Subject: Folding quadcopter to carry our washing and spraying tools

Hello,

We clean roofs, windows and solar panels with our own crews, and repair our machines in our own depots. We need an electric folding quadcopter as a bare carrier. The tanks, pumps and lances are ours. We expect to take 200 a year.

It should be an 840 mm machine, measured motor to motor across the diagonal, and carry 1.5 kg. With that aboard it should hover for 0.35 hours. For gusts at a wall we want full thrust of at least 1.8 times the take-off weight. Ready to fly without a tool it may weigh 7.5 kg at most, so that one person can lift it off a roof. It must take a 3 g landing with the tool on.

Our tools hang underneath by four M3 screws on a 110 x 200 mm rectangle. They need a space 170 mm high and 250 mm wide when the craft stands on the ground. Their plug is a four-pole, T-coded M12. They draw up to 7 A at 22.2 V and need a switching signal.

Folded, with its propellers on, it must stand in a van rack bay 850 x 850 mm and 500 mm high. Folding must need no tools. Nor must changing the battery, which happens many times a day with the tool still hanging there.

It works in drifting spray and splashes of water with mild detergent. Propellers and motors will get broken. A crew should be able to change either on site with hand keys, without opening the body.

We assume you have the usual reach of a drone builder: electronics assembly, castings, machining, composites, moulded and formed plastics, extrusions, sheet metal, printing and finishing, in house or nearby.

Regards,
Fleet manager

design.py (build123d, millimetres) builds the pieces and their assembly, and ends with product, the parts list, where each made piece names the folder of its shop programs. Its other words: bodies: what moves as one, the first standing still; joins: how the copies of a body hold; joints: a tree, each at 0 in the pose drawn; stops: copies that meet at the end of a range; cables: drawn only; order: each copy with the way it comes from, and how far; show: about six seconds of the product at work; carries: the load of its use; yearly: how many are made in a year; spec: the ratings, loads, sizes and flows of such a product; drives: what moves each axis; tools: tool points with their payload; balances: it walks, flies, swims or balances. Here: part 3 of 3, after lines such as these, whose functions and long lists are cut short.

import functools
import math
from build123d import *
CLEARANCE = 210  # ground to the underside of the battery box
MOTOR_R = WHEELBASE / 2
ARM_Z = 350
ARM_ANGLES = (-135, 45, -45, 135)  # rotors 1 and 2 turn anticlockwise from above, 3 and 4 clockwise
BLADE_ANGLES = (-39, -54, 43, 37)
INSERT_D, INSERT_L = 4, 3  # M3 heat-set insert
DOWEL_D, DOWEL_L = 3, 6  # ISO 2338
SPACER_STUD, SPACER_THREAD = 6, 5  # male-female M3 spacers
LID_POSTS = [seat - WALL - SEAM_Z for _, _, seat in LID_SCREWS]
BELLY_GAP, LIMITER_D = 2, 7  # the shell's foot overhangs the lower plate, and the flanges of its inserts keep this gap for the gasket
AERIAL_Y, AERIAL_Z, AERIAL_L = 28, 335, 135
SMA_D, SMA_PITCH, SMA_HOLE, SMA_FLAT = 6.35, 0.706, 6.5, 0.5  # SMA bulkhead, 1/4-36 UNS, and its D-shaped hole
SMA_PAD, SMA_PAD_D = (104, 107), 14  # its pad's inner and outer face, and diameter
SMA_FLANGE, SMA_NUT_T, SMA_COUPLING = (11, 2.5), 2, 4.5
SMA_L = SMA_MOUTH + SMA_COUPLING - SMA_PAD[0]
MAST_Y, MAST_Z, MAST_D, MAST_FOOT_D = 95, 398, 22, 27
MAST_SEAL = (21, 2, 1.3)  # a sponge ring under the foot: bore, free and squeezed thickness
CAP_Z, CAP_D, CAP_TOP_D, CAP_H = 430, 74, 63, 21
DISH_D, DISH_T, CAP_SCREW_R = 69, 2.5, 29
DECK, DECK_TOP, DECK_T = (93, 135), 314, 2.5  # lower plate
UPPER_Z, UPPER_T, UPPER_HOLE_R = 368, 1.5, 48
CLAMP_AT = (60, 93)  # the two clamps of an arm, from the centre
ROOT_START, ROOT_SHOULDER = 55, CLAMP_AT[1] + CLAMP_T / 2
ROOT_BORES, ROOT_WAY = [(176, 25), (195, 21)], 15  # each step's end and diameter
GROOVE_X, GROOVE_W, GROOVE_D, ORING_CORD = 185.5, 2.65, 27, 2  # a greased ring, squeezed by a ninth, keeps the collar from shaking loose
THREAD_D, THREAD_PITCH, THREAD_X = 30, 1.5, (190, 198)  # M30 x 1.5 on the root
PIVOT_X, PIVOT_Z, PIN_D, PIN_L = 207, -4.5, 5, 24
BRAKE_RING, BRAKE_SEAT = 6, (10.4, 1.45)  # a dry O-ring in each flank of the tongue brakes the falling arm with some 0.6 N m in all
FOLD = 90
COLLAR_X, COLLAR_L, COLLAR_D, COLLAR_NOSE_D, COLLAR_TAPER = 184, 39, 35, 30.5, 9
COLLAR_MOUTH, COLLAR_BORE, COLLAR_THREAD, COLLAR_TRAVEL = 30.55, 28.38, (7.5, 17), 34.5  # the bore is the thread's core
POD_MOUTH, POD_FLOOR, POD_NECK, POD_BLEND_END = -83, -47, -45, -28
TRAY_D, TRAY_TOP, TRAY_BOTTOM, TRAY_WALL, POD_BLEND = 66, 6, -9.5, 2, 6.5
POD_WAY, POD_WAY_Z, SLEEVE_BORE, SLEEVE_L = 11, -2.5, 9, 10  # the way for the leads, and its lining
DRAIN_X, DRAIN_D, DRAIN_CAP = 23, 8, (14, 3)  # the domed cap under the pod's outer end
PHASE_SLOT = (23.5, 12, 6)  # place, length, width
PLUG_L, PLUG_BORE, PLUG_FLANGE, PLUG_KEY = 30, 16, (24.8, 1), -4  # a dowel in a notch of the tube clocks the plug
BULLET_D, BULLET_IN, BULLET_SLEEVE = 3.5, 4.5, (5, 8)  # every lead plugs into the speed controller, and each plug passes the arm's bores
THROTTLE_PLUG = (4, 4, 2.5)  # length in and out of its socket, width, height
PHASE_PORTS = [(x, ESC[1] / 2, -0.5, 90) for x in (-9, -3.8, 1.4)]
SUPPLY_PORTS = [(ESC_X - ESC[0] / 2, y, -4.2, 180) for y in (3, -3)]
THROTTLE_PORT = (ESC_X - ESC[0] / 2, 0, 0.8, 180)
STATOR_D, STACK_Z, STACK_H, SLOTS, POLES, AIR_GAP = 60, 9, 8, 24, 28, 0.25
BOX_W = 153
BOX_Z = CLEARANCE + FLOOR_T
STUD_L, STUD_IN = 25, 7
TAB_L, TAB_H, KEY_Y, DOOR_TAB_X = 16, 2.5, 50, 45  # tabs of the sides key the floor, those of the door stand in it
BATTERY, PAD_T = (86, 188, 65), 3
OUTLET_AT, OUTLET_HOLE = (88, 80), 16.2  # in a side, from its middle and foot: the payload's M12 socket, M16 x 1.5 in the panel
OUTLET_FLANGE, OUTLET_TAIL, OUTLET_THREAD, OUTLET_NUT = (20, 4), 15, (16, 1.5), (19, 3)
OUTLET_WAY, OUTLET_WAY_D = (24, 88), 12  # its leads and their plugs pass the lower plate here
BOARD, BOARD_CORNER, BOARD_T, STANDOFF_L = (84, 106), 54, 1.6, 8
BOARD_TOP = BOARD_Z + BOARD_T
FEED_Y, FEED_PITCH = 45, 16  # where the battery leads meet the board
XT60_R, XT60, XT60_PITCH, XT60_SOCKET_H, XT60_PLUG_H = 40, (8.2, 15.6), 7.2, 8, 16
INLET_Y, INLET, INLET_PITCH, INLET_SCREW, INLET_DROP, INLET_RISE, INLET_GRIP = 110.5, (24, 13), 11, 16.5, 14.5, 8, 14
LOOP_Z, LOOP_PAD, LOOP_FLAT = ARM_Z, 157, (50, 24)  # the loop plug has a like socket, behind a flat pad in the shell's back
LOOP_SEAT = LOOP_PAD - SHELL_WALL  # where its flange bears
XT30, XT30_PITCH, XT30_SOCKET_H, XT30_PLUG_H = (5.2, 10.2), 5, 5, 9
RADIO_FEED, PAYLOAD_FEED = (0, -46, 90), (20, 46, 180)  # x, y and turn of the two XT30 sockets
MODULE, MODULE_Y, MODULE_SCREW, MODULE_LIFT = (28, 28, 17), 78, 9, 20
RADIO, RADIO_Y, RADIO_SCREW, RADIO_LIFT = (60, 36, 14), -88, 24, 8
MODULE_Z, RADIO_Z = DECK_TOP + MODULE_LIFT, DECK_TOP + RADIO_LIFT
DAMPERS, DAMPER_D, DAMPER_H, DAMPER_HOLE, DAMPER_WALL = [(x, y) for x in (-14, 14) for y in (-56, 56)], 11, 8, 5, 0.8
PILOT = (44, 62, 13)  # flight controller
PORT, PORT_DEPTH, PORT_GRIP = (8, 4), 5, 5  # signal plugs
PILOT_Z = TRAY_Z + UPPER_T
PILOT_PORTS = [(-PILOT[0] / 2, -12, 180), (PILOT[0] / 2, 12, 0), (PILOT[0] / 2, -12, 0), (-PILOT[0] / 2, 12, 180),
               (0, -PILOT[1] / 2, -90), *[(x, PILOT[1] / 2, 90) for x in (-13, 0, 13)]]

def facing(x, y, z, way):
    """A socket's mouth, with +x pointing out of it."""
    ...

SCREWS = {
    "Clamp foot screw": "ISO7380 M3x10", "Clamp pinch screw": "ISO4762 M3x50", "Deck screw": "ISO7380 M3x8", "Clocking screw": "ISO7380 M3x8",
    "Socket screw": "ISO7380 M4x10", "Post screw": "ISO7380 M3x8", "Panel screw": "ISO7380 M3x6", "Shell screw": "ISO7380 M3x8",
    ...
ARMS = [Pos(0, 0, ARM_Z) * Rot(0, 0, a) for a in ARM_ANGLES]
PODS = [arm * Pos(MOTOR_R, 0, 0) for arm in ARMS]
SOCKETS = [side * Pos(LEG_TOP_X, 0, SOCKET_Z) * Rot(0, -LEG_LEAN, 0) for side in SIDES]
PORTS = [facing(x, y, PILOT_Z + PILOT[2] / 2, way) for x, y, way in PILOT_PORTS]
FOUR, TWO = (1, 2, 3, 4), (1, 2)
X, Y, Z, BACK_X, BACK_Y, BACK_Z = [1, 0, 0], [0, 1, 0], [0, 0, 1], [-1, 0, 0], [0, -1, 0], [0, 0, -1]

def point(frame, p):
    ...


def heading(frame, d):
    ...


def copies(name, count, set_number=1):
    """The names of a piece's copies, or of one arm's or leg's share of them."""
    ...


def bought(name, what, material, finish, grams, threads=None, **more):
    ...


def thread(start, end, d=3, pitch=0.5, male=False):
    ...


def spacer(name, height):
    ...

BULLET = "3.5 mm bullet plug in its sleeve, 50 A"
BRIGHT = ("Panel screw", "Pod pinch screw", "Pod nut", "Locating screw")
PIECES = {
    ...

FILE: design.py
    **bought("Speed controller", "brushless speed controller 40 A, 6S, potted, with sockets", "potted board", "blue plastic", 22),
    **bought("Phase plug", BULLET, "brass and nylon", "black plastic", 0.6), **bought("Supply plug", BULLET, "brass and nylon", "black plastic", 0.6),
    **bought("Throttle plug", "two-pole keyed miniature plug", "nylon", "white plastic", 0.1),
    **bought("Flight controller", "flight controller with gyros, accelerometers and barometer, 5 V 3 W", "aluminium", "aluminium", 55),
    **bought("Satellite receiver", "GNSS receiver with compass, 5 V 0.5 W", "FR4 and ceramic", "green plastic", 22),
    **bought("Radio", "2.4 GHz control and data radio, 12 V 4 W", "aluminium", "dark grey anodised", 48, [thread((x, 0, 0), (x, 0, SPACER_STUD + 1)) for x in (-RADIO_SCREW, RADIO_SCREW)]),
    **bought("Power module", "power module 6S, 200 A current sensor, 5 V 3 A regulator", "potted board", "black plastic", 28,
             [thread((x, 0, 0), (x, 0, SPACER_STUD + 1)) for x in (-MODULE_SCREW, MODULE_SCREW)]),
    **bought("Battery", "lithium polymer battery 6S 22.2 V 18 Ah 15C, with 150 A fuse, protection board and thermistor", "lithium polymer", "#30343c plastic", 2200),
    **bought("Battery strap", "hook-and-loop battery strap 20 x 400", "webbing", "red fabric", 7, flexible=True),
    **bought("Battery socket", "AS150U connector in a panel holder, 70 A steady, 150 A peak", "nylon and brass", "black plastic", 16,
             [thread((x, 0, 0), (x, 0, 5)) for x in (-INLET_SCREW, INLET_SCREW)]),
    **bought("Battery plug", "AS150U anti-spark plug, 70 A steady, 150 A peak", "nylon and brass", "black plastic", 13),
    **bought("Loop socket", "AS150U connector in a panel holder, 70 A steady, 150 A peak", "nylon and brass", "black plastic", 16,
             [thread((x, 0, 0), (x, 0, 5)) for x in (-INLET_SCREW, INLET_SCREW)]),
    **bought("Loop plug", "AS150U anti-spark plug, its poles bridged under a cap, 70 A steady, 150 A peak", "nylon and brass", "red plastic", 14),
    **bought("Arm socket", "XT60 board socket, 60 A", "nylon and brass", "yellow plastic", 3.5), **bought("Arm plug", "XT60 plug, 60 A", "nylon and brass", "yellow plastic", 3.5),
    **bought("Feed socket", "XT30 board socket", "nylon and brass", "yellow plastic", 1), **bought("Feed plug", "XT30 plug", "nylon and brass", "yellow plastic", 1),
    **bought("Payload socket", "M12 T-coded panel socket, 4 poles of 12 A, front mount, IP67", "nickel-plated brass and nylon", "nickel", 21,
             [thread((0, 0, 0), (0, 0, -OUTLET_TAIL), *OUTLET_THREAD, True)]),
    **bought("Payload nut", "panel nut M16 x 1.5", "brass", "nickel", 2.8, [thread((0, 0, 0), (0, 0, OUTLET_NUT[1]), *OUTLET_THREAD)]),
    **bought("Blanking plug", "push-in blanking plug for a 16 mm hole", "rubber", "black rubber", 0.9),
    **bought("Signal plug", "JST GH keyed plug", "nylon", "white plastic", 0.3),
    **bought("Aerial", "2.4 GHz rod aerial with elbow, SMA", "plastic over wire", "black plastic", 12, [thread((0, 0, 0), (0, 0, SMA_COUPLING), SMA_D, SMA_PITCH)]),
    **bought("Aerial socket", "SMA bulkhead socket", "brass", "gold", 3, [thread((0, 0, 0), (0, 0, SMA_L), SMA_D, SMA_PITCH, True)]),
    **bought("Aerial nut", "SMA panel nut 1/4-36", "brass", "gold", 0.5, [thread((0, 0, 0), (0, 0, SMA_NUT_T), SMA_D, SMA_PITCH)]),
    **bought("Damper", f"hollow silicone damper ball {DAMPER_D} x {DAMPER_H}, 30 Shore A, 0.4 N/mm, for {DAMPER_HOLE} mm holes", "silicone", "blue rubber", 0.4),
    **bought("Standoff", "brass spacer M3 x 8, tapped through", "brass", "brass", 1.4, [thread((0, 0, 0), (0, 0, 4)), thread((0, 0, STANDOFF_L), (0, 0, 4))]),
    **spacer("Front lid post", LID_POSTS[0]), **spacer("Rear lid post", LID_POSTS[1]), **spacer("Module post", MODULE_LIFT), **spacer("Radio post", RADIO_LIFT),
    **bought("Lead grommet", f"silicone sleeve grommet {SLEEVE_BORE} x {POD_WAY} x {SLEEVE_L}", "silicone", "black rubber", 0.6),
    **bought("Phase grommet", "slit oval silicone grommet for a 12 x 6 slot", "silicone", "black rubber", 0.2),
    **bought("Deck grommet", f"slit silicone grommet for a {OUTLET_WAY_D} mm hole", "silicone", "black rubber", 0.6),
    **bought("Drain cap", f"domed push-in drain plug for an {DRAIN_D} mm hole", "rubber", "black rubber", 0.5),
    **bought("Mast seal", f"closed-cell sponge washer {MAST_SEAL[0]} x {MAST_FOOT_D} x {MAST_SEAL[1]}", "foam rubber EPDM", "white foam", 0.1),
    **bought("Shell insert", f"flanged heat-set insert M3, flange {LIMITER_D} x {BELLY_GAP}", "brass", "brass", 0.7, [thread((0, 0, BELLY_GAP), (0, 0, -INSERT_L))]),
    **bought("Door screw", "knurled thumb screw M3 x 6, with collar, head 12 x 7.5", "stainless steel 303", "stainless steel", 3.5, [thread((0, 0, 0), (0, 0, -6), male=True)]),
    **bought("Skid pin", "slotted spring pin ISO 8752 3 x 20, heavy duty, 6.32 kN", "spring steel", "blackened steel", 0.66, flexible=True),
    **bought("Aerial seal", "closed-cell sponge washer for an SMA bulkhead", "foam rubber EPDM", "black foam", 0.1),
    "Floor stud": {"bought": f"ROD M3x{STUD_L}", "finish": "stainless steel"}, "Fold pin": {"bought": f"ISO2338 {PIN_D}x{PIN_L}", "finish": "stainless steel"},
    **{name: {"bought": f"ORING {GROOVE_D}x{ORING_CORD}", "material": "rubber NBR"} for name in ("Collar seal", "Shell seal")},
    "Brake ring": {"bought": f"ORING {BRAKE_RING}x{ORING_CORD}", "material": "rubber NBR"},
    **{name: {"bought": f"ISO2338 {DOWEL_D}x{DOWEL_L}", "finish": "stainless steel"} for name in ("Clamp dowel", "Tube dowel", "Plug dowel")},
    "Wing nut": {"bought": "DIN315 M3", "finish": "stainless steel"}, "Wing nut washer": {"bought": "DIN137 M3", "finish": "stainless steel"},
    "Tee washer": {"bought": "ISO7089 M3", "finish": "black stainless steel"},
    **{name: {"bought": f"INSERT M3x{INSERT_L}"} for name in ("Lid insert", "Shoe insert")},
    **{name: {"bought": "ISO10511 M3", "finish": "stainless steel" if name in BRIGHT else "black stainless steel"} for name in ("Pod nut", "Leg nut", "Leg bolt nut", "Tee nut")},
    **{name: {"bought": size, "finish": "stainless steel" if name in BRIGHT else "black stainless steel"} for name, size in SCREWS.items()},
}


def propeller_copy(k):
    return f"Propeller CCW-{k}" if k < 3 else f"Propeller CW-{k - 2}"


def motor_fixed(k):
    return [f"Motor base-{k}", f"Motor stator-{k}", *copies("Motor bearing outer ring", 2, k)]


def motor_turning(k):
    return [f"Motor bell-{k}", f"Motor magnets-{k}", f"Motor shaft-{k}", *copies("Motor bearing inner ring", 2, k)]


BODIES = {"frame": ["Lower plate-1"]}
JOINS = [["Lid gasket-1", "Lid-1", "glue"], ["Belly gasket-1", "Lower plate-1", "glue"], ["Satellite receiver-1", "Mast-1", "glue"], ["Flight controller-1", "Pilot tray-1", "glue"],
         ["Battery pad-1", "Box floor-1", "glue"], ["Battery plug-1", "Battery socket-1", "press"], ["Loop plug-1", "Loop socket-1", "press"], ["Battery-1", "Battery pad-1", "rests"],
         ["Deck grommet-1", "Lower plate-1", "snap"], ["Blanking plug-1", "Box side-2", "snap"],
         *[["Battery strap-1", held, "tie"] for held in ("Battery-1", "Box floor-1")],
         *[[stud, post, "glue"] for stud, post in zip(copies("Floor stud", 4), copies("Box post", 4))],
         *[[plug, "Flight controller-1", "press"] for plug in copies("Signal plug", len(PORTS))],
         *[[damper, sheet, "press"] for damper in copies("Damper", 4) for sheet in ("Upper plate-1", "Pilot tray-1")],
         *[[dowel, f"Arm clamp-{n + 1}", "press"] for n in range(8) for dowel in copies("Clamp dowel", 2, n + 1)],
         *[[insert, "Battery shoe-1", "press"] for insert in copies("Shoe insert", 4)],
         *[[insert, "Shell-1", "press"] for insert in copies("Shell insert", 4) + copies("Lid insert", 3)]]
JOINTS, STOPS, DRIVES = [], [], []
UNLOCKED = COLLAR_TRAVEL / THREAD_PITCH * 360
for k, arm in zip(FOUR, ARMS):
    plugs = [*copies("Phase plug", 3, k), *copies("Supply plug", 2, k), f"Throttle plug-{k}"]
    BODIES[f"arm {k}"] = [*(f"{name}-{k}" for name in ("Arm knuckle", "Arm tube", "Tube plug", "Plug dowel", "Pod bush", "Motor pod", "Pod pinch screw", "Pod nut",
                                                       "Speed controller", "Pod gasket", "Pod cover", "Drain cap", "Lead grommet", "Phase grommet")),
                          *copies("Brake ring", 2, k), *copies("Tube dowel", 2, k), *copies("Locating screw", 2, k), *copies("Cover screw", 4, k), *copies("Motor screw", 4, k),
                          *plugs, *motor_fixed(k)]
    BODIES[f"collar {k}"] = [f"Lock collar-{k}"]
    BODIES[f"rotor {k}"] = [*motor_turning(k), propeller_copy(k), f"Propeller plate-{k}", *copies("Propeller screw", 4, k)]
    JOINS += [[f"{a}-{k}", f"{b}-{k}", how] for a, b, how in (
        ("Arm knuckle", "Arm tube", "glue"), ("Tube plug", "Arm tube", "glue"), ("Plug dowel", "Tube plug", "press"), ("Motor pod", "Pod bush", "clamp"), ("Pod bush", "Arm tube", "clamp"),
        ("Lead grommet", "Motor pod", "press"), ("Speed controller", "Motor pod", "glue"), ("Drain cap", "Pod cover", "snap"),
        ("Phase grommet", "Motor pod", "press"), ("Fold pin", "Arm root", "press"), ("Arm plug", "Arm socket", "press"))]
    JOINS += [[f"Arm socket-{k}", "Power board-1", "solder"], *[[clamp, f"Arm root-{k}", "clamp"] for clamp in copies("Arm clamp", 2, k)],
              *[[dowel, f"Arm knuckle-{k}", "press"] for dowel in copies("Tube dowel", 2, k)], *[[plug, f"Speed controller-{k}", "press"] for plug in plugs]]
    JOINTS += [
        {"name": f"fold {k}", "type": "hinge", "on": "frame", "moves": f"arm {k}", "at": point(arm, (PIVOT_X, 0, PIVOT_Z)), "axis": heading(arm, Y), "range": [0, FOLD],
         "after": {f"lock {k}": UNLOCKED}, "holds_by": [f"Lock collar-{k}", f"Arm root-{k}"]},
        {"name": f"lock {k}", "type": "screw", "on": f"arm {k}", "moves": f"collar {k}", "at": point(arm, (COLLAR_X, 0, 0)), "axis": heading(arm, X), "pitch": THREAD_PITCH,
         "range": [0, UNLOCKED], "comes_out": True},
        {"name": f"rotor {k}", "type": "hinge", "on": f"arm {k}", "moves": f"rotor {k}", "at": point(arm, (MOTOR_R, 0, TRAY_TOP)), "axis": Z}]
    STOPS += [{"joint": f"fold {k}", "at": at, "between": [f"Arm knuckle-{k}", f"Arm root-{k}"]} for at in (0, FOLD)]
    STOPS += [{"joint": f"lock {k}", "at": 0, "between": [f"Lock collar-{k}", f"Arm knuckle-{k}"]}]
    # 240 rpm a volt is 0.040 N m an ampere. Hover with the payload takes 0.52 N m at 3160 rpm. Through 0.1 ohm, and 12 milliohm in the pack, full throttle
    # settles at 4400 rpm, 1.0 N m, 25 A and 40 N of thrust on 22.2 V, and at 4900 rpm, 1.2 N m and 31 A on a full pack
    DRIVES += [{"joint": f"rotor {k}", "by": [f"Motor stator-{k}", f"Motor magnets-{k}"], "rated": 0.7, "peak": 1.2, "speed": 4400 * 6, "brake": False}]
for k in TWO:
    JOINS += [[f"{a}-{k}", f"{b}-{k}", how] for a, b, how in (
        ("Leg socket", "Leg", "clamp"), ("Tee", "Leg", "glue"), ("Tee", "Skid", "glue"), ("Skid pin", "Skid", "press"), ("Front foam", "Skid", "press"), ("Rear foam", "Skid", "press"),
        ("Feed plug", "Feed socket", "press"))]
    JOINS += [[f"Feed socket-{k}", "Power board-1", "solder"]]


def cable(d, colour, *stations):
    """Each station: body, frame, point and direction in that frame."""
    return {"d": d, "finish": f"{colour} rubber", "through": [[body, point(frame, p), heading(frame, way)] for body, frame, p, way in stations]}


def in_frame(*stations):
    return [("frame", Location(), p, way) for p, way in stations]


def slack(k, across, high):
    """Nearly a turn along the root's wall, which gives the 11 mm that the fold draws out."""
    r, start, pitch = math.hypot(across, high), math.atan2(across, high), 72
    return [("frame", ARMS[k - 1], (ROOT_START + 15 + n * pitch / 4, r * math.sin(a), r * math.cos(a)), (pitch / math.tau, r * math.cos(a), -r * math.sin(a)))
            for n in (1, 2, 3) for a in [start + n * math.pi / 2]]


def through_arm(k, across, high, port, length):
    """From the root, over the fold's pin and down the tube to a plug of that length in the speed controller."""
    arm, moving, (x, y, z, _) = ARMS[k - 1], f"arm {k}", port
    return [("frame", arm, (ROOT_BORES[0][0] - 20, across, high + 2), X), ("frame", arm, (PIVOT_X - 16, across, high + 1.5), X),
            (moving, arm, (PIVOT_X + 14, across, high), X), (moving, arm, (MOTOR_R + POD_FLOOR - PLUG_L - 5, across, high - 3), X),
            (moving, arm, (MOTOR_R + POD_NECK, across, high - 4), X), (moving, arm, (MOTOR_R - TRAY_D / 2, across, high - 4), X),
            (moving, arm, (MOTOR_R + x - length, y, z), X)]


def phase_lead(k, n):
    """From its plug round the speed controller, the three one above the other, and up through the grommet to the stator."""
    x, y, z, _ = PHASE_PORTS[n]
    y, low, rise = y + BULLET_SLEEVE[1], -7.2 + 2.4 * n, (PHASE_SLOT[0] + 0.5, 2.6 * (n - 1))
    return [(f"arm {k}", PODS[k - 1], p, way) for p, way in (
        ((x, y, z), Y), ((x + 8, y + 8, (z + low) / 2), (8, 0, n - 3)), ((16, 19.5, low), (1, -1.7, 0)), ((*rise, TRAY_TOP + 0.5), Z), ((*rise, TRAY_TOP + STACK_Z - 3), Z))]


def battery_lead(x, r):
    """From the pack's tail in a loop of radius r behind it, which lets the plug out through the door, and up to the plug."""
    plug, turn, bend = DECK_TOP - INLET_DROP - INLET_GRIP, (24, 246), INLET_Y - BATTERY[1] / 2
    return in_frame(((-30, BATTERY[1] / 2, turn[1] - r), Y), ((bend - 30, INLET_Y, turn[1] - r), X), ((turn[0], INLET_Y, turn[1] - r), X), ((turn[0] + r, INLET_Y, turn[1]), Z),
                    ((turn[0], INLET_Y, turn[1] + r), BACK_X), ((x + plug - turn[1] - r, INLET_Y, turn[1] + r), BACK_X), ((x, INLET_Y, plug), Z))

# Supply rails and leads:
# - 22.2 V (25.2 V full), 29 A in hover, 39 A with the payload, 125 A at full throttle on a full pack and 134 A with all else on: battery with its own 150 A fuse
#   and protection, AS150U plug, loop plug in the plus lead (the hard isolator from outside), power module, power board; 10 AWG. Both sockets, module and board
#   are soldered up on the bench and go in as one; the loop plug's socket hangs on its leads until the shell is on.
# - 22.2 V, 31 A peak an arm: an XT60 pair on the board, 14 AWG through root, fold and tube, and bullet plugs at a 40 A speed controller; three 16 AWG phases
#   with bullet plugs to the stator. An arm's lead is threaded from the root, small plugs first.
# - 22.2 V, 7 A for the payload's pump or valve: its own 10 A fuse and XT30 pair on the board, 18 AWG to the M12 socket in the box's side, plus on pole 1
#   and minus on pole 3; pole 4 brings the flight controller's switching signal.
# - 5 V, 3 A: power module to flight controller, with the voltage and current readings; the flight controller feeds the satellite receiver and compass.
# - 12 V, 0.5 A: the fused step-down converter on the power board, through an XT30 pair to the radio; a coaxial lead to each aerial.
# - Signals: a throttle pair from the flight controller to each speed controller, and a serial lead to the radio. The motors have no encoder or brake:
#   the controllers read back-EMF, and stop when the transmitter's motor-cut switch is thrown or their signal is lost.
CABLES = []
PLUG_TOP = BOARD_TOP + XT60_SOCKET_H + XT60_PLUG_H - ARM_Z
FEED_TOP, PORT_Z, PORT_END = BOARD_TOP + XT30_SOCKET_H + XT30_PLUG_H, PILOT_Z + PILOT[2] / 2, PILOT[1] / 2 + PORT_GRIP
MODULE_PORT, RECEIVER_PORT, PAYLOAD_PORT = (x for x, _, _ in PILOT_PORTS[-3:])
for k, arm, port in zip(FOUR, ARMS, PORTS):
    for side, colour, socket in zip((1, -1), ("red", "black"), SUPPLY_PORTS):
        pin = side * XT60_PITCH / 2
        CABLES += [cable(3.4, colour, ("frame", arm, (XT60_R, pin, PLUG_TOP), Z), ("frame", arm, (XT60_R + 12, pin, PLUG_TOP + 11), X),
                         *slack(k, pin, PLUG_TOP + 11), *through_arm(k, side * 1.9, 0.5, socket, BULLET_SLEEVE[1]))]
    side = -1 if k < 3 else 1
    CABLES += [cable(2, "orange", ("frame", port, (PORT_GRIP, 0, 0), X), ("frame", arm, (XT60_R - 3, side * 12, UPPER_Z - ARM_Z + 8), BACK_Z),
                     ("frame", arm, (ROOT_START - 3, side * 8.5, 4), X), *slack(k, side * 8.5, 4), *through_arm(k, 0, 3.6, THROTTLE_PORT, THROTTLE_PLUG[0]))]
    CABLES += [cable(2.4, colour, *phase_lead(k, n)) for n, colour in enumerate(("yellow", "blue", "red"))]
for side, colour, loop in ((1, "red", 23), (-1, "black", 16.5)):
    pin, x, high, coax = side * INLET_PITCH / 2, side * FEED_PITCH / 2, MODULE_Z + MODULE[2] / 2, RADIO_Z + 7
    CABLES += [
        cable(5.5, colour, *battery_lead(pin, loop)),
        cable(5.5, colour, *in_frame(((pin, LOOP_SEAT - INLET_RISE, LOOP_Z), BACK_Y) if side > 0 else ((pin, INLET_Y, DECK_TOP + INLET_RISE), Z),
                                     ((pin, MODULE_Y + MODULE[1] / 2, high), BACK_Y))),
        cable(5.5, colour, *in_frame(((x, MODULE_Y - MODULE[1] / 2, high), BACK_Y), ((x, FEED_Y, BOARD_TOP), BACK_Z))),
        cable(1.8, "black", *in_frame(((side * RADIO[0] / 2, RADIO_Y + 13, coax), (side, 0, 0)), ((side * 44, -64, DECK_TOP + 11), (side, 1, 0)),
                                      ((side * 66, -42, DECK_TOP + 11), (side, 1, 0)), ((side * 76, 10, AERIAL_Z), Y), ((side * (SMA_PAD[0] - 9), AERIAL_Y, AERIAL_Z), (side, 0, 0))))]


def to_outlet(shift):
    """Down through the lower plate's grommet to the back of the payload's socket."""
    x, y, z = OUTLET_WAY[0], OUTLET_WAY[1] + shift, BOX_Z + OUTLET_AT[1]
    return [((x, y, DECK_TOP + 12), BACK_Z), ((x, y, z + 12), BACK_Z), ((x + 12, y, z), X), ((BOX_W / 2 - OUTLET_TAIL, y, z), X)]


CABLES += [
    # the plus lead from the battery's socket to the loop plug's
    cable(5.5, "red", *in_frame(((INLET_PITCH / 2, INLET_Y, DECK_TOP + INLET_RISE), Z), ((-INLET_PITCH / 2, LOOP_SEAT - INLET_RISE, LOOP_Z), Y))),
    cable(2.4, "red", *in_frame(((*RADIO_FEED[:2], FEED_TOP), Z), ((0, RADIO_FEED[1] - 14, 351), BACK_Y), ((0, RADIO_Y + 14, RADIO_Z + RADIO[2] - 2), BACK_Z))),
    cable(2, "grey", *in_frame(((10, RADIO_Y + RADIO[1] / 2, RADIO_Z + 8), Y), ((10, -58, 344), Z), ((0, -43.5, UPPER_Z - 2), Z), ((0, -43.5, PORT_Z - 7.5), Z),
                               ((0, -PORT_END, PORT_Z), Y))),
    cable(2, "grey", *in_frame(((-12, MODULE_Y - MODULE[1] / 2, MODULE_Z + 14), BACK_Y), ((MODULE_PORT, 43.5, UPPER_Z - 2), Z), ((MODULE_PORT, 43.5, PORT_Z - 7.5), Z),
                               ((MODULE_PORT, PORT_END, PORT_Z), BACK_Y))),
    cable(2.8, "red", *in_frame(((*PAYLOAD_FEED[:2], FEED_TOP), Z), ((21, 64, 352), Y), *to_outlet(-1))),
    cable(1.6, "grey", *in_frame(((PAYLOAD_PORT, PORT_END, PORT_Z), Y), ((PAYLOAD_PORT, 43.5, PORT_Z - 7.5), BACK_Z), ((PAYLOAD_PORT, 43.5, UPPER_Z - 2), BACK_Z),
                                 ((21, 64, 356), Y), *to_outlet(1.4))),
    # the receiver's lead has a loop, so that the lid can be laid aside
    cable(2.6, "black", *in_frame(((0, MAST_Y, CAP_Z + DISH_T), BACK_Z), ((0, MAST_Y, MAST_Z - 5), BACK_Z), ((0, MAST_Y - 11, MAST_Z - 16), BACK_Y),
                                  ((16, 68, PORT_Z), X), ((55, 30, PORT_Z), BACK_Y), ((55, -10, PORT_Z), BACK_Y), ((45, -20, PORT_Z + 2), BACK_X), ((35, -10, PORT_Z + 5), Y),
                                  ((35, 36, PORT_Z + 5), Y), ((17, 52, PORT_Z + 3), BACK_X), ((RECEIVER_PORT, PORT_END, PORT_Z), BACK_Y))),
]


def step(names, way=None, travel=20):
    return {"put": [names] if isinstance(names, str) else names, **({"from": way, "travel": travel} if way else {})}


def plug_step(name, frame, engaged, away):
    """A plug comes from that side, and is pushed home along its socket."""
    return {"put": [name], "path": [[round((engaged + 1) * v, 3) for v in heading(frame, X)], away]}


def arm_steps(k):
    arm, pod = ARMS[k - 1], PODS[k - 1]
    out, inward, left, right = (heading(arm, d) for d in (X, BACK_X, Y, BACK_Y))
    bullets = zip(copies("Supply plug", 2, k) + copies("Phase plug", 3, k), SUPPLY_PORTS + PHASE_PORTS)
    return [
        {"group": f"cover {k}", "steps": [step(f"Pod cover-{k}"), step(f"Drain cap-{k}", BACK_Z), step(f"Pod gasket-{k}", Z)]},
        {"group": f"pod {k}", "steps": [step(f"Motor pod-{k}"), step(f"Lead grommet-{k}", inward, 60), step(motor_fixed(k) + motor_turning(k), Z),
                                        step(copies("Motor screw", 4, k), BACK_Z), step(f"Phase grommet-{k}", BACK_Z), step(f"Speed controller-{k}", BACK_Z)]},
        {"group": f"plug {k}", "steps": [step(f"Tube plug-{k}"), step(f"Plug dowel-{k}", left)]},
        {"group": f"boom {k}", "steps": [step(f"Arm tube-{k}"), step(f"Arm knuckle-{k}", inward, 40), step(f"Tube dowel-{2 * k - 1}", left), step(f"Tube dowel-{2 * k}", right),
                                         step(f"@plug {k}", out, 35), step(f"Brake ring-{2 * k - 1}", left), step(f"Brake ring-{2 * k}", right)]},
        {"group": f"arm {k}", "steps": [step(f"Arm root-{k}"), step(f"Shell seal-{k}", inward, 100), step(f"Collar seal-{k}", out, 35),
                                        step(f"@boom {k}", out), step(f"Fold pin-{k}", left, 30),
                                        step(f"Lock collar-{k}", out, 200), step(f"Pod bush-{k}", out, 45), step(f"@pod {k}", out, 40),
                                        step(f"Locating screw-{2 * k - 1}", left), step(f"Locating screw-{2 * k}", right),
                                        step(f"Pod pinch screw-{k}", left), step(f"Pod nut-{k}", right),
                                        plug_step(f"Throttle plug-{k}", pod * facing(*THROTTLE_PORT), THROTTLE_PLUG[0], [0, 0, -20]),
                                        *[plug_step(name, pod * facing(*port), BULLET_IN, [0, 0, -20]) for name, port in bullets],
                                        step(f"@cover {k}", BACK_Z), step(copies("Cover screw", 4, k), BACK_Z)]},
        step(f"@arm {k}", out, 110)]


def leg_steps(k):
    frame = SOCKETS[k - 1]
    head_washer, nut_washer = copies("Tee washer", 2, k)
    return [
        {"group": f"leg {k}", "steps": [step(f"Tee-{k}"), step(f"Skid-{k}", Y, 340), step(f"Skid pin-{k}", heading(frame, X), 25), step(f"Leg-{k}", heading(frame, Z), 45),
                                        step(head_washer, BACK_Y), step(f"Tee screw-{k}", BACK_Y, 40), step(nut_washer, Y), step(f"Tee nut-{k}", Y),
                                        step(f"Front foam-{k}", BACK_Y, 160), step(f"Rear foam-{k}", Y, 160)]},
        step(f"@leg {k}", heading(frame, BACK_Z), 40), step(f"Leg bolt-{k}", BACK_Y, 35), step(f"Leg bolt nut-{k}", Y),
        step(f"Leg pinch screw-{k}", heading(frame, Y)), step(f"Leg nut-{k}", heading(frame, BACK_Y))]


ORDER = [
    step("Lower plate-1"), step("Belly gasket-1", Z),
    *[{"group": f"clamp {n + 1}", "steps": [step(f"Arm clamp-{n + 1}"), step(copies("Clamp dowel", 2, n + 1), BACK_Z)]} for n in range(8)],
    *[step(f"@clamp {n + 1}", Z) for n in range(8)], step(copies("Clamp foot screw", 8), BACK_Z),
    step("Leg beam-1", BACK_Z), step(copies("Leg socket", 2), BACK_Z, 30), step(copies("Socket screw", 8), Z),
    step(copies("Box post", 4), BACK_Z), step(copies("Post screw", 4), Z), step(copies("Floor stud", 4), BACK_Z),
    step(copies("Standoff", 4), Z), step(copies("Standoff screw", 4), BACK_Z),
    {"group": "board", "steps": [step("Power board-1"), step(copies("Arm socket", 4) + copies("Feed socket", 2), Z)]},
    {"group": "module", "steps": [step("Power module-1"), step(copies("Module post", 2), BACK_Z)]},
    step(["@board", "@module", "Battery socket-1"], Z, 70), step(copies("Board screw", 4), Z), step(copies("Module screw", 2) + copies("Inlet screw", 2), BACK_Z),
    {"group": "radio", "steps": [step("Radio-1"), step(copies("Radio post", 2), BACK_Z)]},
    step("@radio", Z, 60), step(copies("Radio screw", 2), BACK_Z), step("Feed plug-1", Z, 50),
    {"group": "upper deck", "steps": [step("Upper plate-1"), step(copies("Damper", 4), Z)]},
    step("@upper deck", Z, 30), step(copies("Deck screw", 8), Z),
    {"group": "shell", "steps": [step("Shell-1"), step(copies("Shell insert", 4), BACK_Z), step(copies("Lid insert", 3), Z),
                                 step(["Front lid post-1", *copies("Rear lid post", 2)], Z),
                                 *[{"put": [f"{name}-{k}"], "path": [[-35 * side, 0, 0], [0, 0, -45]]}
                                   for k, side in zip(TWO, (1, -1)) for name in ("Aerial seal", "Aerial socket")],
                                 step("Aerial nut-1", X), step("Aerial nut-2", BACK_X)]},
    step("@shell", Z, 80), step(copies("Shell screw", 4), BACK_Z),
    {"put": ["Loop socket-1"], "path": [[0, -50, 0], [0, 0, 60]]}, step(copies("Loop screw", 2), Y),
    *[s for k in FOUR for s in arm_steps(k)],
    step(copies("Clocking screw", 4), Z), step(copies("Clamp pinch screw", 8), BACK_Z, 55), step(copies("Arm plug", 4), Z, 60),
    {"group": "outlet", "steps": [step("Box side-1"), step("Payload socket-1", X), step("Payload nut-1", BACK_X)]},
    step("@outlet", BACK_Z, 110), step("Box side-2", BACK_Z, 110), step("Blanking plug-1", BACK_X), step("Box front-1", BACK_Y),
    *[step(copies("Panel screw", 4, n + 1), way) for n, way in enumerate((BACK_Y, X, BACK_X))],
    {"put": ["Feed plug-2"], "path": [[0, 0, 8], [-10, -15, 10], [0, 0, 40]]}, step("Deck grommet-1", BACK_Z),
    {"group": "pilot", "steps": [step("Pilot tray-1"), step("Flight controller-1", Z)]},
    step("@pilot", Z),
    *[plug_step(f"Signal plug-{n + 1}", port, PORT_DEPTH, [0, 0, 15]) for n, port in enumerate(PORTS)],
    *[s for k in TWO for s in leg_steps(k)],
    {"group": "shoe", "steps": [step("Battery shoe-1"), step(copies("Shoe insert", 4), BACK_Z)]},
    {"group": "floor", "steps": [step("Box floor-1"), step("Battery pad-1", Z), step("@shoe", Z), step(copies("Shoe screw", 4), BACK_Z)]},
    step("@floor", BACK_Z, 90), step(copies("Wing nut washer", 4), BACK_Z), step(copies("Wing nut", 4), BACK_Z),
    {"group": "mast", "steps": [step("Mast-1"), step("Mast seal-1", BACK_Z), step("Satellite receiver-1", Z), step("Cap-1", Z), step(copies("Cap screw", 3), BACK_Z)]},
    {"group": "lid", "steps": [step("Lid-1"), step("Lid gasket-1", BACK_Z), step("@mast", Z), step(copies("Mast screw", 3), BACK_Z)]},
    step("@lid", Z, 30), step(copies("Lid screw", 3), Z), step("Aerial-1", X, 8), step("Aerial-2", BACK_X, 8),
    step([propeller_copy(k) for k in FOUR], Z, 30), step(copies("Propeller plate", 4), Z), step(copies("Propeller screw", 16), Z),
    step("Battery-1", Y, 220), {"put": ["Battery strap-1"], "in_place": "threaded"}, {"put": ["Battery plug-1"], "path": [[0, 0, -12], [0, 40, 0]]},
    {"put": ["Box back-1"], "path": [[0, 0, TAB_H + 0.5], [0, 30, 0]]}, step(copies("Door screw", 2), Y), step("Loop plug-1", Y, 40),
]


def all_four(joint, value):
    return {f"{joint} {k}": value for k in FOUR}


PARK = 105  # from its arm: so turned, each blade passes over one neighbour's and under the other's as the four arms fold; the magnets' cogging keeps it there


def spin(turns):
    """So many turns on, with the blades parked for folding."""
    return {f"rotor {k}": turns * 360 * (1 if k < 3 else -1) + (arm + PARK - blade) % 180 for k, arm, blade in zip(FOUR, ARM_ANGLES, BLADE_ANGLES)}


product = {
    "name": "Folding 840 mm quadcopter for spraying and cleaning",
    "yearly": 200,
    "pieces": PIECES,
    "bodies": BODIES,
    "joins": JOINS,
    "joints": JOINTS,
    "stops": STOPS,
    "drives": DRIVES,
    "tools": [{"on": "Box floor-1", "at": [0, 0, CLEARANCE], "payload_kg": 1.5}],
    "balances": True,
    "cables": CABLES,
    "order": ORDER,
    "show": [{"move": spin(6), "seconds": 2.5, "steady": True}, {"move": all_four("lock", UNLOCKED), "seconds": 0.4},
             {"move": all_four("fold", FOLD), "seconds": 1.1}, {"move": all_four("fold", 0), "seconds": 1.1},
             {"move": all_four("lock", 0), "seconds": 0.4}, {"move": spin(9), "seconds": 1.25, "steady": True}],
    "carries": [{"on": ["Box floor-1"], "newtons": 15}],
    # Loads: full thrust on one of the four like arms, and the craft with its payload landing at 3 g.
    "spec": {"grams": 6000, "volts": 22.2, "watts": 867, "run_hours": 0.35,
             "loads": [{"on": "Motor pod-1", "newtons": 40, "way": Z, "at": point(PODS[0], (0, 0, TRAY_TOP))},
                       {"on": "Lower plate-1", "newtons": 244, "way": BACK_Z, "at": [CLAMP_AT[0], 0, DECK_TOP]}]},
}
